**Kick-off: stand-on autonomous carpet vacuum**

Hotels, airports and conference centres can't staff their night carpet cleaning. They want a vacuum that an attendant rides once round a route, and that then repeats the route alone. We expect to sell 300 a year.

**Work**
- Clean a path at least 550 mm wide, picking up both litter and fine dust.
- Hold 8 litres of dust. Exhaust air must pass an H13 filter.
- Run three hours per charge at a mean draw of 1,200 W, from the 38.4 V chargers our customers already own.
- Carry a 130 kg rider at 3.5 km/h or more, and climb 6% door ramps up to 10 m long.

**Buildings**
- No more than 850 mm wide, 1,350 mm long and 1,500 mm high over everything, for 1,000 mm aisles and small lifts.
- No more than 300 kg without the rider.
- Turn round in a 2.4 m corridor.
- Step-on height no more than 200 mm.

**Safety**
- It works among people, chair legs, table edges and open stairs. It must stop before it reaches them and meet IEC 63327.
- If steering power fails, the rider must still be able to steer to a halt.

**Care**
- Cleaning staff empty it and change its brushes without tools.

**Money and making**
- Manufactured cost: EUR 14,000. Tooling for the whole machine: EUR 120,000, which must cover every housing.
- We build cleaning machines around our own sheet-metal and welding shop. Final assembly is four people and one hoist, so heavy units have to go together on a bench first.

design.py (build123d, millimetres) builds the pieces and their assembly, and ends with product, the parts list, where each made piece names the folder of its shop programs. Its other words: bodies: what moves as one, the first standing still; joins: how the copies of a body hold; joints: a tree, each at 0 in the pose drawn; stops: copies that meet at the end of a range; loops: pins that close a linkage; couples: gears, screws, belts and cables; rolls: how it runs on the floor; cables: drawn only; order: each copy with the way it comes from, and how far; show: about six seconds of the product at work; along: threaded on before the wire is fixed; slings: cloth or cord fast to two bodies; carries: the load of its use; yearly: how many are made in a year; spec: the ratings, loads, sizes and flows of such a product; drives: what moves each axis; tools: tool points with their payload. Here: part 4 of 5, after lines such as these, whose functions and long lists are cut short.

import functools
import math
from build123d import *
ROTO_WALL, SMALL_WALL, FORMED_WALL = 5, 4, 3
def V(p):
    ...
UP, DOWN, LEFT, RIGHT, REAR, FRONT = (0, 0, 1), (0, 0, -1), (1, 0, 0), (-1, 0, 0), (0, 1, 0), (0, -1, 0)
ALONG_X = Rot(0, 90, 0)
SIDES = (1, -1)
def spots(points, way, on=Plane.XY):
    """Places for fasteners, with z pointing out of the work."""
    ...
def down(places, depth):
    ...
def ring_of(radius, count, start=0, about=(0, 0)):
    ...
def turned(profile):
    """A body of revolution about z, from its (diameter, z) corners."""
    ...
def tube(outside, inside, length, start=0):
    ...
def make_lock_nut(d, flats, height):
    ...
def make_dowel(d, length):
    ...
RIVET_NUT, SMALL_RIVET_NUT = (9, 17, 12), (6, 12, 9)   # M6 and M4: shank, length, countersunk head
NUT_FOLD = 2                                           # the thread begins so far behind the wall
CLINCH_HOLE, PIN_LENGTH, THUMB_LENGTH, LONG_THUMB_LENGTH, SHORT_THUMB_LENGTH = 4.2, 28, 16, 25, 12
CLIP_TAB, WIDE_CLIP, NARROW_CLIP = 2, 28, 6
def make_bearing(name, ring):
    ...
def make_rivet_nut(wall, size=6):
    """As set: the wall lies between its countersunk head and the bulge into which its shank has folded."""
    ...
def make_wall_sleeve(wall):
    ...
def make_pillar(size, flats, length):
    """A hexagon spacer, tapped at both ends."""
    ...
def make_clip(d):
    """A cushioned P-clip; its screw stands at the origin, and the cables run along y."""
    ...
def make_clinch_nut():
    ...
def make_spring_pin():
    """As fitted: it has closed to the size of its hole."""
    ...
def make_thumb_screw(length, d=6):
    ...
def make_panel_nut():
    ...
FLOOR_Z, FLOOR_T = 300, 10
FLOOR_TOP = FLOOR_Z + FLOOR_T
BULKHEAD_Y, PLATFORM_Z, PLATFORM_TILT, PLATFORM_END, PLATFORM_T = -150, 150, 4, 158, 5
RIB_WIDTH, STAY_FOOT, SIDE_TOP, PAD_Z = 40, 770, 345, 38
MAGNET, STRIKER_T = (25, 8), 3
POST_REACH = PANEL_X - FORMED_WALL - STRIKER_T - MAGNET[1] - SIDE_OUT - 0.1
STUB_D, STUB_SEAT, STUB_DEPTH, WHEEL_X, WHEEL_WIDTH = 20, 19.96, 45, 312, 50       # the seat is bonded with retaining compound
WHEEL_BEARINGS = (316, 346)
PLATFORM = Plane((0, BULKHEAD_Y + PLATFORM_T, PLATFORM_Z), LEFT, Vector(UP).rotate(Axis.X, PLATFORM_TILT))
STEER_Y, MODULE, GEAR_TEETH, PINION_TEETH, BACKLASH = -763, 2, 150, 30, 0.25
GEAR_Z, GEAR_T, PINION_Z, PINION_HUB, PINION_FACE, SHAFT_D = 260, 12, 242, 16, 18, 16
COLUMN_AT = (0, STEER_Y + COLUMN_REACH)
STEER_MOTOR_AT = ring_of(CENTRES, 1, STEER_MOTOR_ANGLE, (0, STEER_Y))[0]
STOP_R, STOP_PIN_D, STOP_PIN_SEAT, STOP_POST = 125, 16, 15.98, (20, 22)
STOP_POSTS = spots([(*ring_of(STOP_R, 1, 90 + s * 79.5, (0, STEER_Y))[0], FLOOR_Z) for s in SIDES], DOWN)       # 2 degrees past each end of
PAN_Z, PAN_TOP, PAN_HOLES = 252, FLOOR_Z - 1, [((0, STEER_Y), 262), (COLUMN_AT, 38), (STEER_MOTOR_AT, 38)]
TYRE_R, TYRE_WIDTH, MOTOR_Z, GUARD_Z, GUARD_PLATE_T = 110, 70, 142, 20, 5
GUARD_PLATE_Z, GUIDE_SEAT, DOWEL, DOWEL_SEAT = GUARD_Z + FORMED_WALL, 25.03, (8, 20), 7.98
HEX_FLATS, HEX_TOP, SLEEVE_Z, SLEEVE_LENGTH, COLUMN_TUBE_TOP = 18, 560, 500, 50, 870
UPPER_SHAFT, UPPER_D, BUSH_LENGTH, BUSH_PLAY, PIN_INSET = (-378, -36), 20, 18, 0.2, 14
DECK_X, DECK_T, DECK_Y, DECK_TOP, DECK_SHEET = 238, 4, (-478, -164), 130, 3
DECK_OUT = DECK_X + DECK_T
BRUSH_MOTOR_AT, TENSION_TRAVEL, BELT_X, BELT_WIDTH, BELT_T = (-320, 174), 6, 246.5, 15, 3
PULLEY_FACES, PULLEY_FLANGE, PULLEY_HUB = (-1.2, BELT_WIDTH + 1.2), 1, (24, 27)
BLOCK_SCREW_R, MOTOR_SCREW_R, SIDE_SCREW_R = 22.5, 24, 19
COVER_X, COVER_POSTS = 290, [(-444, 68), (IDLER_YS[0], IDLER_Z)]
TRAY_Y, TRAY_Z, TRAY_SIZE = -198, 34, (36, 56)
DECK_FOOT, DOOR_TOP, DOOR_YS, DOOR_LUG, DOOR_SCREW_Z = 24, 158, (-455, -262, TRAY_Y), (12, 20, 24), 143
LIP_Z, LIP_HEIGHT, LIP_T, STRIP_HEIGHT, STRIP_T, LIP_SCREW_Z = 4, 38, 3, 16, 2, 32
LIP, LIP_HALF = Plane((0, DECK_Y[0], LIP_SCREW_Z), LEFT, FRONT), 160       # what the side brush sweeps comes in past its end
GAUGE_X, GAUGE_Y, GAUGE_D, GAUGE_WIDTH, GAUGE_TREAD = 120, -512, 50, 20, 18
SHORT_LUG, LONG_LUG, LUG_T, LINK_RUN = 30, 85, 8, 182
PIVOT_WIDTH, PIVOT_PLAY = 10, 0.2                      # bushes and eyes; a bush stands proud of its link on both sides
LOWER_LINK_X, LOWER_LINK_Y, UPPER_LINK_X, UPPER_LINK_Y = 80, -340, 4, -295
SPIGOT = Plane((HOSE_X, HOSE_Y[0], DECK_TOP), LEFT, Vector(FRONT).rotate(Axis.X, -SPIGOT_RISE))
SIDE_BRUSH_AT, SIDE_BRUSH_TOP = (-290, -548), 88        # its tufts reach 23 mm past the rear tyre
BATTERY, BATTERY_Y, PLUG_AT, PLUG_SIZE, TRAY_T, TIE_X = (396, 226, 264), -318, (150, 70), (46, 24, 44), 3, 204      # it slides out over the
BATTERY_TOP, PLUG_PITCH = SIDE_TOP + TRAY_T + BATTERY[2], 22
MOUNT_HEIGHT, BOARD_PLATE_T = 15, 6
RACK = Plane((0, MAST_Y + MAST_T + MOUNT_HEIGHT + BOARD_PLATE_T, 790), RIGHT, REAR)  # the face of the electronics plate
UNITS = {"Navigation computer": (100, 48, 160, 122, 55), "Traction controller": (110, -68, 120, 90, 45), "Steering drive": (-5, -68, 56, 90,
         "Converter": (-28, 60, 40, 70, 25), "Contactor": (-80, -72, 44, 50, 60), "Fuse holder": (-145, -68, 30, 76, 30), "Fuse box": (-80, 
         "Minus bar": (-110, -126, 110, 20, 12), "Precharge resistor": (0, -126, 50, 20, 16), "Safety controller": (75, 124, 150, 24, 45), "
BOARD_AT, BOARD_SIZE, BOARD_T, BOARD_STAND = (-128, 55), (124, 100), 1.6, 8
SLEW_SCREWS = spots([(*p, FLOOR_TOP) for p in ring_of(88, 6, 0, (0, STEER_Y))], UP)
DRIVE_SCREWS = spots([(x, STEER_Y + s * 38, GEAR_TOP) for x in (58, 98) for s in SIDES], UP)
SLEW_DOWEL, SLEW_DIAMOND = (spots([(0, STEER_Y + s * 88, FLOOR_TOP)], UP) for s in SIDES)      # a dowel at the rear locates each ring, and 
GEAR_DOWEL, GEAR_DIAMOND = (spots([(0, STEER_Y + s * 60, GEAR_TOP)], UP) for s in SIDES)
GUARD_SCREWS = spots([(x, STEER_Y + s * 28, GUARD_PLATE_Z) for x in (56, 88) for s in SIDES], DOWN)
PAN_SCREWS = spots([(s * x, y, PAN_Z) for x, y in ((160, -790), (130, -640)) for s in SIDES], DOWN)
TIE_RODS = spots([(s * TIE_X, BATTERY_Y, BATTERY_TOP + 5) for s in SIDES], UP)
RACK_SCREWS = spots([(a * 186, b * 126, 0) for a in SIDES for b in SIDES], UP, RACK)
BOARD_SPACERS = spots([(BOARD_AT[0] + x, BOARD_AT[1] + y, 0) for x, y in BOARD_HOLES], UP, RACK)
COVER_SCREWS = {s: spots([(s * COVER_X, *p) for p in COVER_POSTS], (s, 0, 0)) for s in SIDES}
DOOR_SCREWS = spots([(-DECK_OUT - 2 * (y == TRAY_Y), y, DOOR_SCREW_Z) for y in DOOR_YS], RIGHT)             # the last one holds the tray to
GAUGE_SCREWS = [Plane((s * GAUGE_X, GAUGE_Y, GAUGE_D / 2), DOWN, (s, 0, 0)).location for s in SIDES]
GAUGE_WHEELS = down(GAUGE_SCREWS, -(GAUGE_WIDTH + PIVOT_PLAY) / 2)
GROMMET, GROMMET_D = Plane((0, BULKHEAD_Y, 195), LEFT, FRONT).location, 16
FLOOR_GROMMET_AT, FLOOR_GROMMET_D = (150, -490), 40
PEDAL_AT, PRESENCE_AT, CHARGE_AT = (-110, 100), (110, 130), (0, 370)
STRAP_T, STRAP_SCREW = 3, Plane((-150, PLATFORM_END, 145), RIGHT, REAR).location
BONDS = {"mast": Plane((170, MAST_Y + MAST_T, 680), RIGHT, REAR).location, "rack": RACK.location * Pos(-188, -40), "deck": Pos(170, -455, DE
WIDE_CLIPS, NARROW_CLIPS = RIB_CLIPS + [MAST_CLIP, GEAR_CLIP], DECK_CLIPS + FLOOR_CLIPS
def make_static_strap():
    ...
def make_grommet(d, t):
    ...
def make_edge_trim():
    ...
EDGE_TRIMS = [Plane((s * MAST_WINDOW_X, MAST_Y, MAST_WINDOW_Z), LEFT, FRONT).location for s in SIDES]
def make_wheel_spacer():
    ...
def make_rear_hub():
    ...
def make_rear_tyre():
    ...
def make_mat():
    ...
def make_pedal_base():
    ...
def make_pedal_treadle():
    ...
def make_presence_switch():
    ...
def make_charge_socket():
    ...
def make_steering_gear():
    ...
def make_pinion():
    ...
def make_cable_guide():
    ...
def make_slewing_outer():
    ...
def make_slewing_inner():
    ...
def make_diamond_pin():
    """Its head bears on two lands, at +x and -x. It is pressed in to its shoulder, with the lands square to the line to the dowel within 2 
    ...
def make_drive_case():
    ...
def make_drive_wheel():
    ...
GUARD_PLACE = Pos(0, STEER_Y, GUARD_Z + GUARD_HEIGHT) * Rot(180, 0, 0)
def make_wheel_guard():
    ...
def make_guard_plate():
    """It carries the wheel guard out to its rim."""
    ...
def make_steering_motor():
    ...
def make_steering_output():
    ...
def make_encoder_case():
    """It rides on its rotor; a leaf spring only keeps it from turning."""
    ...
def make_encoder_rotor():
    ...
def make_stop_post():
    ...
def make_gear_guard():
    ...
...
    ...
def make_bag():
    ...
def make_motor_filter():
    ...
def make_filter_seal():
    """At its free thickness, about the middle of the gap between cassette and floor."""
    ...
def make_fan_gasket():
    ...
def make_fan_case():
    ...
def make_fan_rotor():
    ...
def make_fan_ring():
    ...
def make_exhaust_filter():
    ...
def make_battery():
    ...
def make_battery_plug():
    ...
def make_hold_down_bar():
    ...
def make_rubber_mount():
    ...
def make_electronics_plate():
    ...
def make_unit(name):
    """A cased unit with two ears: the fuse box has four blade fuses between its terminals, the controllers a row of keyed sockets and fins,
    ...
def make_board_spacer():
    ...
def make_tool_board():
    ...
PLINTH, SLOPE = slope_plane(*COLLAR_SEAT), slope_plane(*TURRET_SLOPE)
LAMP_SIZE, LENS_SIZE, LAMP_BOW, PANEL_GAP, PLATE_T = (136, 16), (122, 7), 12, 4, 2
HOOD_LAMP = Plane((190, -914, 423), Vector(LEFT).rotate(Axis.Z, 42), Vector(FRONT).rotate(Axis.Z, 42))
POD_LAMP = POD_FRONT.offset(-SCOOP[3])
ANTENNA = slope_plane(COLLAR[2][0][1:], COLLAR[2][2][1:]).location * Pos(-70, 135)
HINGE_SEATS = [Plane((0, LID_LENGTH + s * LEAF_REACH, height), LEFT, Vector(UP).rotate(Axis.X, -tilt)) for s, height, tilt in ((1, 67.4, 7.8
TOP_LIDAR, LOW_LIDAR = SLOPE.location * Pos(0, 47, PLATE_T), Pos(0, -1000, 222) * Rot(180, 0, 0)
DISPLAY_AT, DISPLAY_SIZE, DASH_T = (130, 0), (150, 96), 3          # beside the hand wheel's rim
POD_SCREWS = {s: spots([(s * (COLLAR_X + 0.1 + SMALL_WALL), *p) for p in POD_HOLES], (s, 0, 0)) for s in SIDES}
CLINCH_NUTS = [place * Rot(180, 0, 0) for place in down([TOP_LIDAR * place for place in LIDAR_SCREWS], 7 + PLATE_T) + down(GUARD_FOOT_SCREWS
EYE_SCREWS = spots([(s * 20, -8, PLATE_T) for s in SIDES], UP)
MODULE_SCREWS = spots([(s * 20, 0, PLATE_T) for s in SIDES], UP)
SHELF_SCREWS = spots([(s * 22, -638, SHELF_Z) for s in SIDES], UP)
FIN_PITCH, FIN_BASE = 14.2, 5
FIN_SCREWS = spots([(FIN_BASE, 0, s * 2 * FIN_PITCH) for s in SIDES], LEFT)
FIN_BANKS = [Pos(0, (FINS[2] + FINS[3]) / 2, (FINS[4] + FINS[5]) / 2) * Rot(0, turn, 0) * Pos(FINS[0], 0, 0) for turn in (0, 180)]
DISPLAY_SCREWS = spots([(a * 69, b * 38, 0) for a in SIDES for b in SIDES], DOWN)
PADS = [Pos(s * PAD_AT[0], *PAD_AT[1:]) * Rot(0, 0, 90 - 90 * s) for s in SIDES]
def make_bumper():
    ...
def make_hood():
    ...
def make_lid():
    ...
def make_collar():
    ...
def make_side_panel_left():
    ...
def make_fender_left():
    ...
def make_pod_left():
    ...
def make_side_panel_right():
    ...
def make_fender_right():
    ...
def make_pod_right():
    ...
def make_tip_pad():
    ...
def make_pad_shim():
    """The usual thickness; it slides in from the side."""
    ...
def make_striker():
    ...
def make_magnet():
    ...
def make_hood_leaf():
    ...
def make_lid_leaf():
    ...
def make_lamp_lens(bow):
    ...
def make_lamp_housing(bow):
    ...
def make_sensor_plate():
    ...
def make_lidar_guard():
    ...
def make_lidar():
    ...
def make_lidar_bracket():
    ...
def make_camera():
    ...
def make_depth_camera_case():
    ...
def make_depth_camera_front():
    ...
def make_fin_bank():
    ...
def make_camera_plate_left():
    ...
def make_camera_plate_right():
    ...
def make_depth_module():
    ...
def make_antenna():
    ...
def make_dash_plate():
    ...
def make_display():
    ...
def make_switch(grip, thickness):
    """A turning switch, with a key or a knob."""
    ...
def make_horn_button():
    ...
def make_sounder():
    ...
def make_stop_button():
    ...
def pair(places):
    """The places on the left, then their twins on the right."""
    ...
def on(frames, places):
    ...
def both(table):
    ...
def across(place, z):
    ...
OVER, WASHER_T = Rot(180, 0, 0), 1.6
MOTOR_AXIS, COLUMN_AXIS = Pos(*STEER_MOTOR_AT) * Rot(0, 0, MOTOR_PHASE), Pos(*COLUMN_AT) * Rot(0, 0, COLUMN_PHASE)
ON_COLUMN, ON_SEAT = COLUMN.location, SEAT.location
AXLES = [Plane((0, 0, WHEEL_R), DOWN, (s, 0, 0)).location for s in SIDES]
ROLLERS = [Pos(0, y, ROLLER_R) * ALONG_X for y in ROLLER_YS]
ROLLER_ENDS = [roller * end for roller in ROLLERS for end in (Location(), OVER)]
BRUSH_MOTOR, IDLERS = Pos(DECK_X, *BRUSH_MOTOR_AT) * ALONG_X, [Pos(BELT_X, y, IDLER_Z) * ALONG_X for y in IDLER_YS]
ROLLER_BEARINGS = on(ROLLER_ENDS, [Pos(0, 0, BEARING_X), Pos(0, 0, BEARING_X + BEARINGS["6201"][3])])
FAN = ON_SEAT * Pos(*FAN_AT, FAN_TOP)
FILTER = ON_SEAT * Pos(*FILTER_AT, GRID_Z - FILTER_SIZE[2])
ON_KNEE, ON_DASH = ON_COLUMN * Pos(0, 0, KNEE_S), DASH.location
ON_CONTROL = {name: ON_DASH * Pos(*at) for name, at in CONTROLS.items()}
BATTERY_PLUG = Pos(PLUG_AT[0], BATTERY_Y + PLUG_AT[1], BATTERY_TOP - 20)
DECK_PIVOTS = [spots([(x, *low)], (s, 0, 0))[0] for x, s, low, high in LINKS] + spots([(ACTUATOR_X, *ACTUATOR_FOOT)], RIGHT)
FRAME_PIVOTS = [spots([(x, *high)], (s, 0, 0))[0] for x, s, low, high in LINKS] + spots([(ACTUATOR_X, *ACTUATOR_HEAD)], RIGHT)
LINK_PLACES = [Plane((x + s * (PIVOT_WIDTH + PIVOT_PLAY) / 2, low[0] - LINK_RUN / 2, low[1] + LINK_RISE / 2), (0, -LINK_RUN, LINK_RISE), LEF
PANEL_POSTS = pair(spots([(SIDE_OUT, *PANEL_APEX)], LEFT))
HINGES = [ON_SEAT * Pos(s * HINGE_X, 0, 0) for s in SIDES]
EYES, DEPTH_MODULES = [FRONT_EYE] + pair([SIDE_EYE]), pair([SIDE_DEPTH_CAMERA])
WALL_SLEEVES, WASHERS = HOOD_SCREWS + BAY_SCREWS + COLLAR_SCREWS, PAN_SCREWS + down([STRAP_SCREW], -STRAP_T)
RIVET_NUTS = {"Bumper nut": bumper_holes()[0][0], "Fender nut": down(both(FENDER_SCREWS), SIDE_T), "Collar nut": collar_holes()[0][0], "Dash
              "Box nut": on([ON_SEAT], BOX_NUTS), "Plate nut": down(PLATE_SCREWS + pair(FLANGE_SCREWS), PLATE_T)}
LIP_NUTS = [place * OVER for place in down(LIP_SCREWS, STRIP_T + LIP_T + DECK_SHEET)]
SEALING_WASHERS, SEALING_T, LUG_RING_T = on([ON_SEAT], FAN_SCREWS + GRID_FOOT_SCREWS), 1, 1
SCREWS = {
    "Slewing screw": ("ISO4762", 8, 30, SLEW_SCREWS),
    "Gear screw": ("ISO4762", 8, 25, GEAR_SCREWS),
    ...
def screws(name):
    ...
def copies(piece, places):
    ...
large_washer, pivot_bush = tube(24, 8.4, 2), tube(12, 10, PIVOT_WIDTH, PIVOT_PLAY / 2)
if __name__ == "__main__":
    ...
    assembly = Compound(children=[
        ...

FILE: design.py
        *copies(make_bearing("6004", "inner"), on(AXLES, [Pos(0, 0, x) for x in WHEEL_BEARINGS])),  # Wheel bearing inner
        *copies(make_bearing("6004", "outer"), on(AXLES, [Pos(0, 0, x) for x in WHEEL_BEARINGS])),  # Wheel bearing outer

        *copies(make_wheel_spacer(), on(AXLES, [Pos(0, 0, WHEEL_BEARINGS[0] + 12)])),  # Wheel spacer
        *copies(make_rear_hub(), on(AXLES, [Pos(0, 0, WHEEL_X)])),  # Rear hub
        *copies(make_rear_tyre(), on(AXLES, [Pos(0, 0, WHEEL_X)])),  # Rear tyre
        *copies(large_washer, down(SCREWS["Axle screw"][3] + SCREWS["Hand wheel screw"][3], 2)),  # Large washer
        GROMMET * make_grommet(GROMMET_D, PLATFORM_T),  # Grommet-1
        Pos(*FLOOR_GROMMET_AT, FLOOR_Z) * OVER * make_grommet(FLOOR_GROMMET_D, FLOOR_T),  # Floor grommet-1
        *copies(make_edge_trim(), EDGE_TRIMS),  # Edge trim
        *copies(make_clip(WIDE_CLIP), WIDE_CLIPS),  # Wide clip
        *copies(make_clip(NARROW_CLIP), NARROW_CLIPS),  # Narrow clip
        *copies(tube(10, 5.3, LUG_RING_T), BONDS.values()),  # Bond lug
        STRAP_SCREW * make_static_strap(),  # Static strap-1
        PLATFORM.location * make_mat(),  # Mat-1
        PLATFORM.location * Pos(*PEDAL_AT) * make_pedal_base(),  # Pedal base-1
        PLATFORM.location * Pos(*PEDAL_AT) * make_pedal_treadle(),  # Pedal treadle-1
        PLATFORM.location * Pos(*PRESENCE_AT) * make_presence_switch(),  # Presence switch-1
        Plane((CHARGE_AT[0], PLATFORM.origin.Y, CHARGE_AT[1]), LEFT, REAR).location * make_charge_socket(),  # Charge socket-1
        Pos(0, STEER_Y, GEAR_Z) * make_steering_gear(),  # Steering gear-1
        Location() * make_slewing_outer(),  # Slewing outer-1
        Location() * make_slewing_inner(),  # Slewing inner-1
        *copies(make_dowel(*DOWEL), down(SLEW_DOWEL, DOWEL[1]) + down(GEAR_DOWEL, DOWEL[1] / 2)),  # Ring dowel
        *copies(make_diamond_pin(), on(down(SLEW_DIAMOND, FLOOR_T), [OVER]) + GEAR_DIAMOND),  # Diamond pin
        Location() * make_drive_case(),  # Drive case-1
        Pos(0, STEER_Y, TYRE_R) * ALONG_X * make_drive_wheel(),  # Drive wheel-1
        Location() * make_guard_plate(),  # Guard plate-1
        GUARD_PLACE * make_wheel_guard(),  # Wheel guard-1
        Pos(0, STEER_Y, GEAR_Z) * make_cable_guide(),  # Cable guide-1
        Pos(0, STEER_Y - STOP_R, GEAR_Z) * make_dowel(STOP_PIN_D, 30),  # Stop pin-1
        *copies(make_stop_post(), STOP_POSTS),  # Stop post
        Location() * make_gear_guard(),  # Gear guard-1
        *copies(make_pillar(6, 10, FLOOR_Z - PAN_Z - FORMED_WALL), down(PAN_SCREWS, FLOOR_Z - PAN_Z)),  # Guard spacer
        Pos(0, STEER_Y, FLOOR_TOP) * make_encoder_case(),  # Encoder case-1
        Pos(0, STEER_Y, FLOOR_TOP) * make_encoder_rotor(),  # Encoder rotor-1
        Pos(*STEER_MOTOR_AT, FLOOR_TOP) * make_steering_motor(),  # Steering motor-1
        MOTOR_AXIS * Pos(0, 0, FLOOR_TOP) * make_steering_output(),  # Steering output-1
        *copies(make_pinion(), on([MOTOR_AXIS, COLUMN_AXIS], [Pos(0, 0, PINION_Z)])),  # Pinion
        *copies(make_spring_pin(), [across(axis, PINION_Z + PINION_HUB / 2) for axis in (MOTOR_AXIS, COLUMN_AXIS)]),  # Pinion pin
        COLUMN_AXIS * Pos(0, 0, PINION_Z) * make_hex_shaft(),  # Hex shaft-1
        COLUMN_AXIS * Pos(0, 0, SLEEVE_Z) * make_slip_sleeve(),  # Slip sleeve-1
        Pos(*COLUMN_AT, SLEEVE_Z + SLEEVE_LENGTH) * make_column_tube(),  # Column tube-1
        Pos(KNEE) * OVER * make_lower_yoke(),  # Lower yoke-1
        ON_KNEE * make_joint_cross(),  # Joint cross-1
        ON_KNEE * make_upper_yoke(),  # Upper yoke-1
        *copies(make_spring_pin(), [across(Pos(*COLUMN_AT), COLUMN_TUBE_TOP - PIN_INSET), across(ON_COLUMN, YOKE_END - PIN_INSET), across(ON_COLUMN, WHEEL_PIN_S)]),  # Column pin
        ON_COLUMN * make_upper_shaft(),  # Upper shaft-1
        ON_COLUMN * make_hand_wheel(),  # Hand wheel-1
        ON_COLUMN * make_wheel_cap(),  # Wheel cap-1
        Location() * make_deck_housing(),  # Deck housing-1
        Pos(DECK_X, 0, 0) * make_deck_side(),  # Deck side-1
        Pos(-DECK_OUT, 0, 0) * make_deck_door(),  # Deck door-1
        *copies(make_door_lug(), [Pos(-DECK_X, y, DECK_TOP) for y in DOOR_YS]),  # Door lug
        Pos(UPPER_LINK_X - LUG_T / 2, 0, 0) * make_deck_spine(),  # Deck spine-1
        Location() * make_deflector(),  # Deflector-1
        Location() * make_vacuum_shoe(),  # Vacuum shoe-1
        LIP.location * make_front_lip(),  # Front lip-1
        LIP.offset(LIP_T).location * make_front_strip(),  # Front strip-1
        *copies(make_lock_nut(4, 7, 5), LIP_NUTS),  # Lip nut
        SPIGOT.location * make_deck_spigot(),  # Deck spigot-1
        Location() * make_side_arm(),  # Side arm-1
        *copies(make_wheel_arm(), [Pos(s * (GAUGE_X - LUG_T / 2), 0, 0) for s in SIDES]),  # Wheel arm
        *copies(make_gauge_hub(), GAUGE_WHEELS),  # Gauge hub
        *copies(make_gauge_wheel(), GAUGE_WHEELS),  # Gauge wheel
        *copies(make_shoulder_bolt(GAUGE_WIDTH), GAUGE_SCREWS),  # Gauge screw
        *copies(make_link(), LINK_PLACES),  # Link
        *copies(pivot_bush, DECK_PIVOTS[:3] + FRAME_PIVOTS[:3]),  # Link bush
        DECK_PIVOTS[3] * pivot_bush,  # Float bush-1
        *copies(make_shoulder_bolt(PIVOT_WIDTH), DECK_PIVOTS + FRAME_PIVOTS),  # Pivot screw
        ACTUATOR.location * make_actuator_case(),  # Actuator case-1
        ACTUATOR.location * make_actuator_rod(),  # Actuator rod-1
        *copies(make_roller(), ROLLERS),  # Roller
        *copies(make_roller_stub(), ROLLER_ENDS),  # Roller stub
        *copies(make_dowel(4, PIN_LENGTH), [across(end, DRIVE_PIN_X) for end in ROLLER_ENDS]),  # Drive pin
        *copies(make_bearing_block(), on(ROLLER_ENDS, [Pos(0, 0, BLOCK_X)])),  # Bearing block
        *copies(make_bearing("6201", "inner"), ROLLER_BEARINGS),  # Roller bearing inner
        *copies(make_bearing("6201", "outer"), ROLLER_BEARINGS),  # Roller bearing outer
        *copies(make_roller_pulley(), on(ROLLERS, [Pos(0, 0, BELT_X)])),  # Roller pulley
        BRUSH_MOTOR * make_brush_motor(),  # Brush motor-1
        BRUSH_MOTOR * make_brush_rotor(),  # Brush rotor-1
        BRUSH_MOTOR * Pos(0, 0, BELT_X - DECK_X) * make_motor_pulley(),  # Motor pulley-1
        *copies(make_idler_inner(), IDLERS),  # Idler inner
        *copies(make_idler_outer(), IDLERS),  # Idler outer
        *copies(tube(13, 10.2, COVER_X - FORMED_WALL - BELT_X - PULLEY_FACES[1] - 0.3, PULLEY_FACES[1]), IDLERS),  # Idler sleeve
        Location() * make_belt(),  # Belt-1
        *copies(make_cover_post(), down(both(COVER_SCREWS), COVER_X - DECK_OUT) + down(IDLERS[1:], BELT_X - DECK_OUT)),  # Cover post
        Location() * make_deck_cover_left(),  # Deck cover left-1
        Location() * make_deck_cover_right(),  # Deck cover right-1
        Pos(0, TRAY_Y, TRAY_Z) * make_tray_channel(),  # Tray channel-1
        Pos(DECK_OUT - 2, TRAY_Y, TRAY_Z) * make_tray_end(),  # Tray end-1
        Pos(-DECK_OUT - 2, TRAY_Y, TRAY_Z) * make_tray_flange(),  # Tray flange-1
        *copies(make_thumb_screw(THUMB_LENGTH), DOOR_SCREWS),  # Thumb screw
        *copies(make_thumb_screw(LONG_THUMB_LENGTH), on([ON_SEAT], BOX_COVER_SCREWS)),  # Long thumb screw
        Pos(*SIDE_BRUSH_AT, SIDE_BRUSH_TOP) * make_side_motor(),  # Side motor-1
        Pos(*SIDE_BRUSH_AT, SIDE_BRUSH_TOP) * make_side_shaft(),  # Side shaft-1
        Pos(*SIDE_BRUSH_AT) * make_side_brush(),  # Side brush-1
        Location() * make_hose(),  # Hose-1
        Location() * make_box_carrier_left(),  # Box carrier left-1
        Location() * make_box_carrier_right(),  # Box carrier right-1
        ON_SEAT * make_bag_box(),  # Bag box-1
        ON_SEAT * Pos(0, 0, BOX_TOP) * make_box_gasket(),  # Box gasket-1
        ON_SEAT * make_box_cover(),  # Box cover-1
        ON_SEAT * Pos(*INLET_AT, BOX_FLOOR) * make_inlet_spigot(),  # Inlet spigot-1
        ON_SEAT * make_bag(),  # Bag-1
        FILTER * make_motor_filter(),  # Motor filter-1
        FILTER * Pos(0, 0, -FILTER_SEAL_GAP / 2) * make_filter_seal(),  # Filter seal-1
        ON_SEAT * make_bag_grid(),  # Bag grid-1
        *copies(make_pillar(5, 8, GRID_POST), on([ON_SEAT], down(GRID_SCREWS, GRID_T + GRID_POST))),  # Grid post
        ON_SEAT * Pos(*VALVE_AT, BOX_FLOOR) * make_relief_valve(),  # Relief valve-1
        FAN * Pos(0, 0, GASKET_GAP - GASKET_T) * make_fan_gasket(),  # Fan gasket-1
        *copies(tube(10, 5.3, FAN_HOUSING + GASKET_GAP), on([ON_SEAT], down(FAN_SCREWS, BOX_WALL + GASKET_GAP + FAN_HOUSING))),  # Fan spacer
        *copies(tube(10, 5.3, SEALING_T), SEALING_WASHERS),  # Sealing washer
        *copies(tube(14, 6.4, GASKET_GAP), RIVET_NUTS["Box nut"]),  # Cover spacer
        FAN * make_fan_case(),  # Fan case-1
        FAN * make_fan_rotor(),  # Fan rotor-1
        FAN * Pos(0, 0, -FAN_HOUSING) * make_fan_ring(),  # Fan ring-1
        FAN * Pos(0, 0, -FAN_HOUSING) * make_exhaust_filter(),  # Exhaust filter-1
        Pos(0, BATTERY_Y, SIDE_TOP + TRAY_T) * make_battery(),  # Battery-1
        BATTERY_PLUG * make_battery_plug(),  # Battery plug-1
        Pos(0, BATTERY_Y, BATTERY_TOP) * make_hold_down_bar(),  # Hold-down bar-1
        *copies(turned([(0, 0), (8, 0), (8, -330), (0, -330)]), down(TIE_RODS, -14)),  # Tie rod
        *copies(make_lock_nut(8, 13, 9.2), TIE_RODS),  # Tie nut
        *copies(make_rubber_mount(), down(RACK_SCREWS, BOARD_PLATE_T + MOUNT_HEIGHT)),  # Rubber mount
        RACK.location * make_electronics_plate(),  # Electronics plate-1
        RACK.location * Pos(*UNITS["Navigation computer"][:2]) * make_unit("Navigation computer"),  # Navigation computer-1
        RACK.location * Pos(*UNITS["Traction controller"][:2]) * make_unit("Traction controller"),  # Traction controller-1
        RACK.location * Pos(*UNITS["Steering drive"][:2]) * make_unit("Steering drive"),  # Steering drive-1
        RACK.location * Pos(*UNITS["Converter"][:2]) * make_unit("Converter"),  # Converter-1
        RACK.location * Pos(*UNITS["Contactor"][:2]) * make_unit("Contactor"),  # Contactor-1
        RACK.location * Pos(*UNITS["Fuse holder"][:2]) * make_unit("Fuse holder"),  # Fuse holder-1
        RACK.location * Pos(*UNITS["Fuse box"][:2]) * make_unit("Fuse box"),  # Fuse box-1
        RACK.location * Pos(*UNITS["Minus bar"][:2]) * make_unit("Minus bar"),  # Minus bar-1
        RACK.location * Pos(*UNITS["Precharge resistor"][:2]) * make_unit("Precharge resistor"),  # Precharge resistor-1
        RACK.location * Pos(*UNITS["Safety controller"][:2]) * make_unit("Safety controller"),  # Safety controller-1
        RACK.location * Pos(*UNITS["Brake chopper"][:2]) * make_unit("Brake chopper"),  # Brake chopper-1
        *copies(make_board_spacer(), BOARD_SPACERS),  # Board spacer
        RACK.location * Pos(*BOARD_AT, BOARD_STAND) * make_tool_board(),  # Tool board-1
        Location() * make_bumper(),  # Bumper-1
        *copies(make_tip_pad(), PADS),  # Tip pad
        *copies(make_pad_shim(), PADS),  # Pad shim
        Location() * make_fender_left(),  # Fender left-1
        Location() * make_fender_right(),  # Fender right-1
        Location() * make_hood(),  # Hood-1
        ON_SEAT * make_lid(),  # Lid-1
        *copies(make_hood_leaf(), HINGES),  # Hood leaf
        *copies(make_lid_leaf(), HINGES),  # Lid leaf
        Location() * make_side_panel_left(),  # Side panel left-1
        Location() * make_side_panel_right(),  # Side panel right-1
        *copies(make_magnet(), down(PANEL_POSTS, -POST_REACH)),  # Magnet
        *copies(make_striker(), down(PANEL_POSTS, -POST_REACH - MAGNET[1] - 0.06)),  # Striker
        Location() * make_collar(),  # Collar-1
        Location() * make_pod_left(),  # Pod left-1
        Location() * make_pod_right(),  # Pod right-1
        Location() * make_sensor_plate(),  # Sensor plate-1
        *copies(make_clinch_nut(), CLINCH_NUTS),  # Clinch nut
        SLOPE.location * make_lidar_guard(),  # Lidar guard-1
        Location() * make_lidar_bracket(),  # Lidar bracket-1
        *copies(make_lidar(), [LOW_LIDAR, TOP_LIDAR]),  # Lidar
        *copies(make_camera(), EYES),  # Camera
        Location() * make_depth_camera_case(),  # Depth camera case-1
        Location() * make_depth_camera_front(),  # Depth camera front-1
        *copies(make_fin_bank(), FIN_BANKS),  # Fin bank
        Location() * make_camera_plate_left(),  # Camera plate left-1
        Location() * make_camera_plate_right(),  # Camera plate right-1
        *copies(make_depth_module(), DEPTH_MODULES),  # Depth module
        *copies(make_lamp_housing(LAMP_BOW), pair([HOOD_LAMP.location])),  # Front lamp housing
        *copies(make_lamp_lens(LAMP_BOW), pair([HOOD_LAMP.location])),  # Front lamp lens
        *copies(make_lamp_housing(0), pair([POD_LAMP.location])),  # Pod lamp housing
        *copies(make_lamp_lens(0), pair([POD_LAMP.location])),  # Pod lamp lens
        ANTENNA * make_antenna(),  # Antenna-1
        ON_DASH * make_dash_plate(),  # Dash plate-1
        ON_DASH * Pos(*DISPLAY_AT) * make_display(),  # Display-1
        ON_CONTROL["Key switch"] * make_switch(34, 3),  # Key switch-1
        ON_CONTROL["Stop button"] * make_stop_button(),  # Stop button-1
        ON_CONTROL["Direction switch"] * make_switch(22, 7),  # Direction switch-1
        ON_CONTROL["Horn button"] * make_horn_button(),  # Horn button-1
        ON_CONTROL["Sounder"] * make_sounder(),  # Sounder-1
        *copies(make_panel_nut(), [ANTENNA * Pos(0, 0, -SMALL_WALL) * OVER] + on(ON_CONTROL.values(), [OVER])),  # Panel nut
        *copies(tube(12, 6.4, WASHER_T), WASHERS),  # Washer
        *copies(make_wall_sleeve(ROTO_WALL), WALL_SLEEVES),  # Wall sleeve
        *copies(make_wall_sleeve(SMALL_WALL), both(POD_SCREWS)),  # Pod sleeve
        *copies(make_rivet_nut(ROTO_WALL), RIVET_NUTS["Bumper nut"]),  # Bumper nut
        *copies(make_rivet_nut(SMALL_WALL), RIVET_NUTS["Fender nut"]),  # Fender nut
        *copies(make_rivet_nut(SMALL_WALL), RIVET_NUTS["Collar nut"]),  # Collar nut
        *copies(make_rivet_nut(ROTO_WALL), RIVET_NUTS["Dash nut"]),  # Dash nut
        *copies(make_rivet_nut(BOX_WALL), RIVET_NUTS["Box nut"]),  # Box nut
        *copies(make_rivet_nut(SMALL_WALL, 4), RIVET_NUTS["Plate nut"]),  # Plate nut
        *screws("Slewing screw"),  # Slewing screw
        *screws("Gear screw"),  # Gear screw
        *screws("Drive screw"),  # Drive screw
        *screws("Guard screw"),  # Guard screw
        *screws("Dish screw"),  # Dish screw
        *screws("Gear guard screw"),  # Gear guard screw
        *screws("Pillar screw"),  # Pillar screw
        *screws("Steering motor screw"),  # Steering motor screw
        *screws("Encoder screw"),  # Encoder screw
        *screws("Axle screw"),  # Axle screw
        *screws("Hand wheel screw"),  # Hand wheel screw
        *screws("Sleeve screw"),  # Sleeve screw
        *screws("Pedal screw"),  # Pedal screw
        *screws("Socket screw"),  # Socket screw
        *screws("Block screw"),  # Block screw
        *screws("Brush motor screw"),  # Brush motor screw
        *screws("Post screw"),  # Post screw
        *screws("Cover screw"),  # Cover screw
        *screws("Set screw"),  # Set screw
        *screws("Lip screw"),  # Lip screw
        *screws("Shoe screw"),  # Shoe screw
        *screws("Clip screw"),  # Clip screw
        *screws("Bond screw"),  # Bond screw
        *screws("Strap screw"),  # Strap screw
        *screws("Side motor screw"),  # Side motor screw
        Pos(*SIDE_BRUSH_AT, 20) * OVER * make_thumb_screw(SHORT_THUMB_LENGTH, 5),  # Side brush screw-1
        *screws("Rack screw"),  # Rack screw
        *screws("Unit screw"),  # Unit screw
        *screws("Board screw"),  # Board screw
        *screws("Bracket screw"),  # Bracket screw
        *screws("Lidar screw"),  # Lidar screw
        *screws("Top lidar screw"),  # Top lidar screw
        *screws("Lidar guard screw"),  # Lidar guard screw
        *screws("Bumper screw"),  # Bumper screw
        *screws("Pad screw"),  # Pad screw
        *screws("Fender screw"),  # Fender screw
        *screws("Hood screw"),  # Hood screw
        *screws("Collar screw"),  # Collar screw
        *screws("Pod screw"),  # Pod screw
        *screws("Dash screw"),  # Dash screw
        *screws("Display screw"),  # Display screw
        *screws("Camera screw"),  # Camera screw
        *screws("Module screw"),  # Module screw
        *screws("Shelf screw"),  # Shelf screw
        *screws("Fin screw"),  # Fin screw
        *screws("Plate screw"),  # Plate screw
        *screws("Carrier screw"),  # Carrier screw
        *screws("Box screw"),  # Box screw
        *screws("Fan screw"),  # Fan screw
        *screws("Grid foot screw"),  # Grid foot screw
        *screws("Grid screw"),  # Grid screw
        *screws("Sill screw"),  # Sill screw
        *screws("Hood leaf screw"),  # Hood leaf screw
        *screws("Lid leaf screw"),  # Lid leaf screw
    ])


# ---------------------------------------------------------------- the product
def xyz(v):
    return [round(c, 3) for c in V(v)]


def origin(place, *p):
    return xyz((place * Pos(*p or (0, 0, 0))).position)


def axis_of(place):
    return xyz(Plane(place).z_dir)


def names(piece, *numbers):
    """The numbered copies of a piece; without numbers, all the screws or rivet nuts of that name, or the only copy."""
    count = len(SCREWS[piece][3]) if piece in SCREWS else len(RIVET_NUTS.get(piece, [0]))
    return [f"{piece}-{k}" for k in numbers or range(1, count + 1)]


def each(*pieces):
    return [copy for piece in pieces for copy in names(piece)]


def made(piece, material, finish, **more):
    return {piece: {"folder": piece.lower().replace(" ", "_").replace("-", "_"), "material": material, "finish": finish, **more}}


def bought(what, finish, material, grams, threads=(), **more):
    return {"bought": what, "finish": finish, "material": material, "grams": grams, **({"threads": list(threads)} if threads else {}), **more}


def thread(d, places, start, end, male=False, pitch=None):
    """Threads from start to end below each place."""
    pitch = pitch or {3: 0.5, 4: 0.7, 5: 0.8, 6: 1, 8: 1.25, 10: 1.5}[d]
    return [{"male": male, "d": d, "pitch": pitch, "from": origin(place, 0, 0, -start), "to": origin(place, 0, 0, -end)} for place in places]


def put(what, way, travel):
    return {"put": [what] if isinstance(what, str) else what, "from": xyz(way), "travel": travel}


def along(what, *moves):
    return {"put": [what] if isinstance(what, str) else what, "path": [xyz(move) for move in moves]}


def group(name, first, *steps):
    return {"group": name, "steps": [{"put": [first] if isinstance(first, str) else first}, *steps]}


def set_in(piece, places, *numbers, travel=20):
    """Steps that put copies in along their own axes; those that point the same way go together."""
    ways = {}
    for k in numbers or range(1, len(places) + 1):
        ways.setdefault(tuple(axis_of(places[k - 1])), []).append(f"{piece}-{k}")
    return [put(copies, way, travel) for way, copies in ways.items()]


def drive_in(screw, *numbers):
    return set_in(screw, SCREWS[screw][3], *numbers, travel=SCREWS[screw][2] + 2)


def set_nuts(nut, *numbers):
    return set_in(nut, RIVET_NUTS[nut], *numbers)


def joined(how, first, *others):
    return [[other, first, how] for other in others]


def hinge(name, parent, child, at, axis, **more):
    return {"name": name, "type": "hinge", "on": parent, "moves": child, "at": xyz(at), "axis": xyz(axis), **more}


def lead(d, corners, finish="black rubber", radius=None):
    """A cable along corners, each a point on the frame or (body, point), with bends of 3.2 diameters."""
    stops = [(c[0], V(c[1])) if len(tuple(c)) == 2 else ("frame", V(c)) for c in corners]
    ways = [(b[1] - a[1]).normalized() for a, b in zip(stops, stops[1:])]
    through = [[stops[0][0], xyz(stops[0][1]), xyz(ways[0])]]
    for (body, p), a, b in zip(stops[1:], ways, ways[1:]):
        reach = (radius or 3.2 * d) * math.tan(math.radians(a.get_angle(b) / 2))
        through += [[body, xyz(p - a * reach), xyz(a)], [body, xyz(p + b * reach), xyz(b)]]
    return {"d": d, "finish": finish, "through": through + [[stops[-1][0], xyz(stops[-1][1]), xyz(ways[-1])]]}


STEEL, BLACK, GREY, DARK, ZINC = "mild steel S235", "black paint", "#8e9091 plastic", "#3b3c3b plastic", "zinc steel"
HERE = [Location()]
DRIVE_UNIT = "wheel hub gear motor 36 V 400 W, gearbox 30.9:1, 4 Nm power-off brake, encoder, 220 x 70 tyre"
STEER_UNIT = "planetary gear motor 36 V 120 W, 45.6:1, 16 mm shaft"
SLEWING = "sealed four-point slewing ring 200 x 90 x 28"
ENCODER = "hollow-shaft absolute encoder 12 V, 14 bit, 25 mm bore, with clamp ring and spring stator coupling"
ACTUATOR_UNIT = "self-locking linear actuator 36 V 50 W 1000 N with end switches and a slotted rod eye"
BRUSH_UNIT, SIDE_UNIT = "DC motor 36 V 350 W 1600 rpm", "worm gear motor 36 V 40 W 100 rpm"
FAN_UNIT = "vacuum motor 36 V 550 W 18000 rpm with thermal cut-out"
WHEEL_UNIT, PEDAL_UNIT = "wheel 203 x 50, grey non-marking rubber on a nylon centre", "sprung Hall throttle pedal 5 V"
JOINT_UNIT, HINGE_UNIT = "universal joint DIN 808, 32 mm, with a 20 mm bore and a stub end", "torque hinge 42 mm, 3 Nm"
IDLER_UNIT = "flanged idler pulley HTD 18-5M-15 on sealed ball bearings, bore 10"
GAUGE_UNIT = "polyamide wheel 50 x 18 on sealed ball bearings, hub 20 long, bore 10"
FILTER_UNIT = "pleated H13 filter cassette 200 x 160 x 32, 0.6 m2, with a 6 mm foam seal"
DEPTH_UNIT = "time-of-flight depth camera 12 V 6 W"
BOWED_LAMP, STRAIGHT_LAMP = "curved LED signal lamp 12 V 2 W, grommet mount", "LED signal lamp 12 V 2 W, grommet mount"
PANEL_THREAD = thread(22, HERE, 0, 12, True, 1.5)
NUT_WALLS = {"Bumper nut": ROTO_WALL, "Fender nut": SMALL_WALL, "Collar nut": SMALL_WALL, "Dash nut": ROTO_WALL, "Box nut": BOX_WALL}
PIVOT_BUSH = bought("plain bush 10 x 12 x 10, PTFE-lined", "bronze", "bronze", 2.5)
SPRING_PIN = bought("heavy spring pin ISO 8752, 5 x 28", "blackened steel", "spring steel", 2.7)
PIECES = {
    **{name: entry for piece in ("Side plate", "Platform", "Mast", "Rim plate", "Rim post", "Panel post", "Sill bracket", "Battery tray", "Column stay", "Column jacket",
                                 "Lower jacket", "Long lug", "Short lug", "Axle beam", "Cheek", "Stop post", "Deck housing", "Deck side", "Deck door", "Door lug", "Deck spine",
                                 "Deck spigot", "Side arm", "Link", "Lidar bracket", "Hold-down bar", "Box carrier left", "Box carrier right", "Tip pad",
                                 "Mast rib", "Guard plate", "Deflector", "Wheel arm") for name, entry in made(piece, STEEL, BLACK).items()},
    **{name: entry for piece in ("Wheel spacer", "Cable guide", "Slip sleeve", "Column tube", "Fan ring", "Striker", "Front strip", "Pad shim") for name, entry in made(piece, STEEL, ZINC).items()},
    **{name: entry for piece in ("Stub axle", "Hex shaft", "Upper shaft", "Roller stub", "Cover post", "Steering gear", "Pinion") for name, entry in made(piece, "steel C45", "blackened steel").items()},
    **{name: entry for piece in ("Bearing block", "Tray channel", "Tray end", "Tray flange", "Electronics plate", "Bag grid") for name, entry in made(piece, "aluminium 6061-T6", "aluminium").items()},
    **{name: entry for piece in ("Bumper", "Fender left", "Fender right", "Collar", "Pod left", "Pod right") for name, entry in made(piece, "HDPE", DARK).items()},
    **{name: entry for piece in ("Wheel guard", "Gear guard", "Deck cover left", "Deck cover right", "Bag box") for name, entry in made(piece, "ABS", DARK).items()},
    **{name: entry for piece in ("Lid", "Side panel left", "Side panel right") for name, entry in made(piece, "ABS", GREY).items()},
    **{name: entry for piece in ("Camera plate left", "Camera plate right") for name, entry in made(piece, "steel DC01", "#8a8c8e paint").items()},
    **{name: entry for piece in ("Mat", "Front lip") for name, entry in made(piece, "rubber", "black rubber").items()},

    **made("Floor plate", STEEL, BLACK, threads=thread(8, TIE_RODS, BATTERY_TOP + 5 - FLOOR_TOP, BATTERY_TOP + 5 - FLOOR_Z)),
    **made("Hood", "HDPE", GREY), **made("Sensor plate", "steel DC01", "#606264 paint"), **made("Lidar guard", "steel DC01", "#3b3c3b paint"),
    **made("Fin bank", "aluminium 6063-T6", "#d9a679 paint"), **made("Dash plate", "aluminium 5052-H32", BLACK),
    **{name: entry for piece in ("Column bush", "Upper bush", "Vacuum shoe") for name, entry in made(piece, "acetal (POM)", "black plastic").items()},
    **made("Inlet spigot", "ABS", "black plastic"), **made("Box cover", "acrylic", "clear"), **made("Box gasket", "foam", "black rubber"),
    **made("Fan gasket", "foam", "black rubber"), **made("Tool board", "FR4", "green plastic"),
    **{name: {"bought": f"{kind} M{d}x{length}"} for name, (kind, d, length, places) in SCREWS.items()},
    **{name: bought("countersunk rivet nut M6, 9 x 17", ZINC, "steel", 4.5, thread(6, HERE, wall + NUT_FOLD, RIVET_NUT[1]), set=True) for name, wall in NUT_WALLS.items()},
    "Plate nut": bought("countersunk rivet nut M4, 6 x 12", ZINC, "steel", 1.5, thread(4, HERE, SMALL_WALL + NUT_FOLD, SMALL_RIVET_NUT[1]), set=True),
    "Wall sleeve": bought("flanged compression limiter M6, 10 x 5", ZINC, "steel", 4), "Pod sleeve": bought("flanged compression limiter M6, 10 x 4", ZINC, "steel", 3.5),
    **{f"{name} {ring}": {"bought": f"BEARING {size}"} for name, size in (("Wheel bearing", 6004), ("Roller bearing", 6201)) for ring in ("inner", "outer")},
    "Washer": {"bought": "ISO7089 M6"}, "Tie rod": {"bought": "ROD M8x330"}, "Tie nut": {"bought": "ISO7040 M8"}, "Magnet": {"bought": "MAGNET 25x8"},
    "Lip nut": {"bought": "ISO10511 M4"}, "Clinch nut": {"bought": "CLINCH M3"}, "Sealing washer": {"bought": "NYLON M5"},
    "Stop pin": {"bought": "ISO2338 16x30"}, "Drive pin": {"bought": "ISO2338 4x28"}, "Ring dowel": {"bought": "ISO2338 8x20"}, "Pinion pin": SPRING_PIN, "Column pin": SPRING_PIN,
    "Diamond pin": bought("diamond locating pin, hardened and ground, shank 6 m6 x 9, head 7.9 g6 x 11.5", "steel", "steel", 4.6),
    "Large washer": bought("washer DIN 9021, 8.4 x 24 x 2", ZINC, "steel", 6),
    "Thumb screw": bought("knurled thumb screw M6 x 16", "black plastic", "steel", 10, thread(6, HERE, 0, THUMB_LENGTH, True)),
    "Long thumb screw": bought("knurled thumb screw M6 x 25", "black plastic", "steel", 12, thread(6, HERE, 0, LONG_THUMB_LENGTH, True)),
    "Side brush screw": bought("knurled thumb screw M5 x 12 with nylon patch", "black plastic", "steel", 9, thread(5, HERE, 0, SHORT_THUMB_LENGTH, True)),
    "Pivot screw": bought("hexagon head shoulder bolt 10 x 10, M8", "blackened steel", "steel", 19, thread(8, HERE, 0, 8, True)),
    "Gauge screw": bought("hexagon head shoulder bolt 10 x 20, M8", "blackened steel", "steel", 25, thread(8, HERE, 0, 8, True)),
    "Gauge hub": bought(GAUGE_UNIT, "steel", "steel", 17), "Gauge wheel": bought(GAUGE_UNIT, "black plastic", "PA6", 42),
    "Wide clip": bought("cushioned P-clip 28 mm", "black rubber", "steel", 12), "Narrow clip": bought("cushioned P-clip 6 mm", "black rubber", "steel", 4),
    "Bond lug": bought("ring terminal M5", ZINC, "copper", 0.6), "Static strap": bought("conductive earthing strap 25 x 3", "black rubber", "rubber", 16),
    "Panel nut": bought("panel nut M22 x 1.5", "black plastic", "PA6", 2, thread(22, HERE, 0, -4, pitch=1.5)),
    "Board spacer": bought("hexagon spacer M3 x 8, male and female", "brass", "brass", 1.5, thread(3, HERE, 0, 4, True) + thread(3, HERE, -BOARD_STAND, -2)),
    "Fan spacer": bought("spacer sleeve 10 x 5.3 x 48.5", "aluminium", "aluminium", 7), "Cover spacer": bought("spacer 14 x 6.4 x 3.5", "black plastic", "ABS", 0.5),
    "Guard spacer": bought("hexagon spacer M6 x 45, female", ZINC, "steel", 24, thread(6, [Pos(0, 0, FLOOR_Z - PAN_Z - FORMED_WALL), OVER], 0, 14)),
    "Grid post": bought("hexagon spacer M5 x 36, female", "aluminium", "aluminium", 4, thread(5, [Pos(0, 0, GRID_POST), OVER], 0, 14)),
    "Idler sleeve": bought("spacer sleeve 13 x 10.2 x 24", "aluminium", "aluminium", 3.3),
    "Grommet": bought("cable grommet for a 16 mm hole in 5 mm plate", "black rubber", "rubber", 2),
    "Floor grommet": bought("cable grommet for a 40 mm hole in 10 mm plate", "black rubber", "rubber", 8),
    "Edge trim": bought("edge trim for 6 mm plate, 316 mm long", "black rubber", "rubber", 12),
    "Link bush": PIVOT_BUSH, "Float bush": PIVOT_BUSH,
    "Rubber mount": bought("rubber mount 20 x 15, M6 stud and nut", "black rubber", "rubber", 16, thread(6, HERE, 0, 6, True) + thread(6, HERE, -MOUNT_HEIGHT, 8 - MOUNT_HEIGHT)),
    "Rear hub": bought(WHEEL_UNIT, "black plastic", "PA6", 560), "Rear tyre": bought(WHEEL_UNIT, "#9a9b9b plastic", "rubber", 760),
    "Drive case": bought(DRIVE_UNIT, "#2a2a2a paint", "cast iron", 13000, thread(10, DRIVE_SCREWS, GEAR_T, 36) + thread(8, GUARD_SCREWS, GUARD_PLATE_T, 20)),
    "Drive wheel": bought(DRIVE_UNIT, "#3a3a3a plastic", "polyurethane on iron", 5200),
    "Slewing outer": bought(SLEWING, "blackened steel", "steel", 2550, thread(8, SLEW_SCREWS, FLOOR_T, 34)), "Slewing inner": bought(SLEWING, "blackened steel", "steel", 1950),
    "Steering motor": bought(STEER_UNIT, BLACK, "steel", 3300), "Steering output": bought(STEER_UNIT, "steel", "steel", 140),
    "Encoder case": bought(ENCODER, "aluminium", "aluminium", 150), "Encoder rotor": bought(ENCODER, "steel", "steel", 80),
    "Lower yoke": bought(JOINT_UNIT, "blackened steel", "steel", 340), "Upper yoke": bought(JOINT_UNIT, "blackened steel", "steel", 210), "Joint cross": bought(JOINT_UNIT, "steel", "steel", 45),
    "Hand wheel": bought("three-spoke steering wheel 330 mm, polyurethane on steel, with cap", "#262626 plastic", "polyurethane on steel", 1400),
    "Wheel cap": bought("three-spoke steering wheel 330 mm, polyurethane on steel, with cap", "#262626 plastic", "PP", 40),
    "Pedal base": bought(PEDAL_UNIT, BLACK, "aluminium", 220), "Pedal treadle": bought(PEDAL_UNIT, "black plastic", "PA6-GF30", 120),
    "Presence switch": bought("self-adhesive switch mat 120 x 180, two channels", "black rubber", "PVC", 200),
    "Charge socket": bought("charging socket 36 V 50 A with interlock contact", "grey plastic", "PC", 70),
    "Actuator case": bought(ACTUATOR_UNIT, "aluminium", "aluminium", 1150), "Actuator rod": bought(ACTUATOR_UNIT, "steel", "stainless steel", 250),
    "Roller": bought("brush roller 120 x 468, nylon bristles on a PP core", "#222222 plastic", "PP", 1700),
    "Brush motor": bought(BRUSH_UNIT, BLACK, "steel", 2500, thread(5, spots([(*p, 0) for p in ring_of(MOTOR_SCREW_R, 4, 45)], UP), 0, 10)), "Brush rotor": bought(BRUSH_UNIT, "steel", "steel", 1500),
    "Belt": bought("double-sided toothed belt HTD 5M, 15 x 580", "black rubber", "rubber", 40),
    "Roller pulley": bought("toothed pulley HTD 22-5M-15, bore 12, with set screw hole", "aluminium", "aluminium", 44, thread(5, [SET_SCREW], 0, 6)),
    "Motor pulley": bought("toothed pulley HTD 20-5M-15, bore 10 for a press fit", "steel", "steel", 80),
    "Idler inner": bought(IDLER_UNIT, "steel", "steel", 15), "Idler outer": bought(IDLER_UNIT, "aluminium", "aluminium", 22),
    "Side motor": bought(SIDE_UNIT, BLACK, "zinc", 850, thread(5, spots([(*p, 0) for p in ring_of(SIDE_SCREW_R, 3, 60)], UP), 0, 12)),
    "Side shaft": bought(SIDE_UNIT, "steel", "steel", 40, thread(5, HERE, -SIDE_SHAFT_END, -SIDE_SHAFT_END - 14)),
    "Side brush": bought("side brush 190 mm, nylon tufts", "#222222 plastic", "PP", 130),
    "Hose": bought("antistatic suction hose 50 mm, wire-reinforced, with push-on cuffs", "#444444 plastic", "TPU", 440, flexible=True),
    "Bag": bought("fleece dust bag 10 L with collar", "white", "felt", 70),
    "Motor filter": bought(FILTER_UNIT, "white", "PP", 280), "Filter seal": bought(FILTER_UNIT, "black rubber", "foam", 3),
    "Relief valve": bought("vacuum relief valve 5 kPa, bore 30", "black plastic", "ABS", 20),
    "Exhaust filter": bought("silencer sleeve 112 x 70, coarse open-cell foam", "#555555 plastic", "foam", 12),
    "Fan case": bought(FAN_UNIT, ZINC, "steel", 1250), "Fan rotor": bought(FAN_UNIT, "aluminium", "steel", 600),
    "Battery": bought("LiFePO4 battery 38.4 V 105 Ah in a steel case, with BMS, protection, thermistors and a touch-proof socket", BLACK, "steel", 48000),
    "Battery plug": bought("keyed two-pole battery plug 120 A", "grey plastic", "PC", 110),
    "Navigation computer": bought("navigation computer 12 V 40 W with modem, IMU and CAN", BLACK, "aluminium", 1600),
    "Traction controller": bought("traction controller 36 V 70 A with brake output, safe torque off and CAN", "aluminium", "aluminium", 650),
    "Steering drive": bought("servo drive 36 V 15 A with encoder input, safe torque off and CAN", "aluminium", "aluminium", 220),
    "Converter": bought("DC converter 36 V to 12 V 100 W", "aluminium", "aluminium", 160),
    "Contactor": bought("contactor 36 V 100 A with mirror contact", "black plastic", "PBT", 380),
    "Safety controller": bought("two-channel safety controller 36 V 4 W with watchdog and precharge output", "yellow plastic", "PC", 180),
    "Precharge resistor": bought("aluminium-clad resistor 47 ohm 25 W", "aluminium", "aluminium", 30),
    "Brake chopper": bought("shunt regulator 45 V with a resistor for 500 J", "aluminium", "aluminium", 120),
    "Minus bar": bought("insulated bus bar 100 A with six studs", "black plastic", "PBT", 120),
    "Fuse holder": bought("fuse holder with fuse 80 A 58 V", "black plastic", "PBT", 110),
    "Fuse box": bought("fuse box with two feeds and blade fuses 58 V of 40, 5, 40 and 15 A", "black plastic", "PBT", 70),
    "Lidar": bought("planar lidar 12 V 4 W, 270 degrees, with two protective field outputs", "#2c2c2c plastic", "PC", 150),
    "Camera": bought("marker camera 5 V 1 W in a round bezel", "#303030 plastic", "PC", 35, thread(3, EYE_SCREWS, PLATE_T, 8)),
    "Depth camera case": bought(DEPTH_UNIT, "#e3bb93 paint", "aluminium", 300, thread(4, SHELF_SCREWS, PLATE_T, 12) + thread(3, on(FIN_BANKS, FIN_SCREWS), FIN_BASE, 14)),
    "Depth camera front": bought(DEPTH_UNIT, "#1e1e1e plastic", "PC", 30),
    "Depth module": bought("time-of-flight depth camera module 5 V 2 W", "#111111 plastic", "PC", 35, thread(3, MODULE_SCREWS, PLATE_T, 10)),
    "Front lamp housing": bought(BOWED_LAMP, "#111111 plastic", "TPE", 30), "Front lamp lens": bought(BOWED_LAMP, "chrome", "PC", 14),
    "Pod lamp housing": bought(STRAIGHT_LAMP, "#111111 plastic", "TPE", 30), "Pod lamp lens": bought(STRAIGHT_LAMP, "chrome", "PC", 14),
    "Antenna": bought("LTE antenna, M22 stud", "#222222 plastic", "ASA", 60, PANEL_THREAD),
    "Display": bought("touch display 5 inch 12 V 5 W", "#111111 plastic", "PC", 320, thread(3, DISPLAY_SCREWS, DASH_T, DASH_T + 7)),
    "Key switch": bought("key switch 22 mm, 36 V 10 A", "chrome", "zinc", 70, PANEL_THREAD),
    "Stop button": bought("emergency stop button 22 mm, two break contacts", "red plastic", "PA6", 60, PANEL_THREAD),
    "Direction switch": bought("selector switch 22 mm, 12 V 1 A", "black plastic", "PA6", 40, PANEL_THREAD),
    "Horn button": bought("push button 22 mm, 12 V 1 A", "black plastic", "PA6", 35, PANEL_THREAD), "Sounder": bought("panel sounder 22 mm, 12 V 1 W", "black plastic", "PA6", 30, PANEL_THREAD),
    "Hood leaf": bought(HINGE_UNIT, "#96989a paint", "zinc", 90, thread(4, spots([(s * 11, 0, 0) for s in SIDES], DOWN, HINGE_SEATS[0]), 0, 9)),
    "Lid leaf": bought(HINGE_UNIT, "#96989a paint", "zinc", 65, thread(4, spots([(s * 11, 0, 0) for s in SIDES], DOWN, HINGE_SEATS[1]), 0, 7))}

BODIES = {
    "frame": ["Floor plate-1"],
    "steering head": each("Steering gear", "Slewing inner", "Drive case", "Wheel guard", "Cable guide", "Stop pin", "Encoder rotor", "Gear screw", "Drive screw", "Guard screw", "Guard plate", "Dish screw")
    + ["Ring dowel-2", "Diamond pin-2", "Wide clip-4", "Clip screw-4"],
    "front wheel": ["Drive wheel-1"],
    "motor pinion": ["Steering output-1", "Pinion-1", "Pinion pin-1"],
    "column": ["Pinion-2", "Pinion pin-2", "Column pin-1"] + each("Hex shaft", "Slip sleeve", "Column tube", "Lower yoke", "Sleeve screw"),
    "cross": ["Joint cross-1"],
    "hand wheel": ["Column pin-2", "Column pin-3", "Large washer-3"] + each("Upper yoke", "Upper shaft", "Hand wheel", "Wheel cap", "Hand wheel screw"),
    "left wheel": ["Rear hub-1", "Rear tyre-1"] + names("Wheel bearing outer", 1, 2),
    "right wheel": ["Rear hub-2", "Rear tyre-2"] + names("Wheel bearing outer", 3, 4),
    "treadle": ["Pedal treadle-1"],
    "left link": ["Link-1"] + names("Link bush", 1, 4), "right link": ["Link-2"] + names("Link bush", 2, 5), "upper link": ["Link-3"] + names("Link bush", 3, 6),
    "actuator": ["Actuator case-1"], "actuator rod": ["Actuator rod-1"], "float bush": ["Float bush-1"],
    "deck": each("Deck housing", "Deck spigot", "Side arm", "Brush motor", "Deflector", "Vacuum shoe", "Shoe screw", "Belt", "Deck cover left", "Deck cover right", "Tray channel", "Tray end", "Tray flange",
                 "Deck side", "Deck door", "Deck spine", "Front lip", "Front strip", "Lip screw", "Side motor", "Block screw", "Brush motor screw", "Post screw", "Cover screw", "Side motor screw")
    + names("Door lug", 1, 2, 3) + names("Thumb screw", 1, 2, 3) + names("Short lug", 2, 3) + ["Long lug-4", "Cover post-5", "Clip screw-5", "Clip screw-6", "Bond lug-3", "Bond screw-3"]
    + [copy for piece in ("Idler inner", "Idler sleeve", "Wheel arm", "Gauge hub", "Gauge screw", "Narrow clip") for copy in names(piece, 1, 2)] + names("Roller bearing outer", *range(1, 9))
    + [copy for piece in ("Pivot screw", "Bearing block", "Lip nut", "Cover post") for copy in names(piece, 1, 2, 3, 4)],
    **{body: [f"Roller-{k}", f"Roller pulley-{k}", f"Set screw-{k}"] + [copy for piece in ("Roller stub", "Drive pin") for copy in names(piece, 2 * k - 1, 2 * k)]
       + names("Roller bearing inner", *range(4 * k - 3, 4 * k + 1)) for k, body in ((1, "front roller"), (2, "rear roller"))},
    "brush rotor": ["Brush rotor-1", "Motor pulley-1"], "idler": ["Idler outer-1"], "second idler": ["Idler outer-2"],
    "left gauge wheel": ["Gauge wheel-1"], "right gauge wheel": ["Gauge wheel-2"],
    "side brush": each("Side shaft", "Side brush", "Side brush screw"),
    "impeller": ["Fan rotor-1"],
    "lid": each("Lid", "Lid leaf screw") + names("Lid leaf", 1, 2)}

JOINS = [
    *joined("weld", "Floor plate-1", "Side plate-1", "Side plate-2", "Platform-1", "Mast-1", "Rim post-1", "Rim post-2", "Lower jacket-1", "Long lug-1", "Long lug-2", "Short lug-1",
            "Stop post-1", "Stop post-2"),
    *[join for k in (1, 2) for join in joined("weld", f"Side plate-{k}", "Platform-1", "Rim plate-1", "Battery tray-1", "Axle beam-1", f"Panel post-{k}", f"Tip pad-{k}", *names("Sill bracket", 2 * k - 1, 2 * k))],
    *joined("weld", "Rim plate-1", "Rim post-1", "Rim post-2"), *joined("weld", "Axle beam-1", "Cheek-1", "Cheek-2"),
    *joined("weld", "Mast-1", "Column stay-1", "Column stay-2", "Long lug-3", "Mast rib-1", "Mast rib-2"), *joined("weld", "Column jacket-1", "Column stay-1", "Column stay-2"),
    *joined("weld", "Deck housing-1", "Deck side-1", "Deck spigot-1", "Side arm-1", "Deck spine-1", "Deflector-1", "Wheel arm-1", "Wheel arm-2", "Long lug-4", *names("Short lug", 2, 3), *names("Door lug", 1, 2, 3)),
    *joined("weld", "Tray channel-1", "Tray end-1", "Tray flange-1"), *joined("weld", "Slip sleeve-1", "Column tube-1"),
    *joined("glue", "Axle beam-1", "Stub axle-1", "Stub axle-2"), ["Cable guide-1", "Steering gear-1", "glue"],      # retaining compound
    *joined("press", "Sensor plate-1", *names("Clinch nut", *range(1, 7))),
    *joined("press", "Lower jacket-1", "Column bush-1", "Column bush-2"), *joined("press", "Column jacket-1", "Upper bush-1", "Upper bush-2"),
    *joined("press", "Floor plate-1", "Ring dowel-1", "Diamond pin-1"), *joined("press", "Steering gear-1", "Ring dowel-2", "Diamond pin-2"),
    *[join for k in (1, 2) for join in joined("press", f"Rear hub-{k}", *names("Wheel bearing outer", 2 * k - 1, 2 * k))],
    *[join for k in (1, 2, 3) for join in joined("press", f"Link-{k}", *names("Link bush", k, k + 3))],
    *[[f"Drive pin-{k}", f"Roller stub-{k}", "press"] for k in (1, 2, 3, 4)],
    *[[f"Roller bearing {ring}-{k}", f"{seat}-{(k + 1) // 2}", "press"] for k in range(1, 9) for ring, seat in (("inner", "Roller stub"), ("outer", "Bearing block"))],
    ["Stop pin-1", "Steering gear-1", "press"], ["Pinion pin-1", "Pinion-1", "press"], ["Pinion pin-2", "Pinion-2", "press"], ["Column pin-1", "Lower yoke-1", "press"],
    *joined("press", "Upper shaft-1", "Column pin-2", "Column pin-3"), ["Motor pulley-1", "Brush rotor-1", "press"], ["Idler inner-1", "Cover post-2", "press"], ["Idler inner-2", "Cover post-5", "press"],
    ["Encoder rotor-1", "Cable guide-1", "clamp"], ["Battery plug-1", "Battery-1", "press"],
    *joined("glue", "Platform-1", "Mat-1", "Presence switch-1"), *joined("glue", "Bag box-1", "Box gasket-1", "Inlet spigot-1", "Relief valve-1", "Fan gasket-1"),
    *joined("glue", "Box cover-1", *names("Cover spacer", 1, 2)),      # solvent cement; they come off with the cover
    ["Grommet-1", "Platform-1", "snap"], ["Floor grommet-1", "Floor plate-1", "snap"], *joined("snap", "Mast-1", "Edge trim-1", "Edge trim-2"),
    ["Bag-1", "Inlet spigot-1", "press"], ["Exhaust filter-1", "Fan case-1", "press"], ["Hose-1", "Inlet spigot-1", "press"],
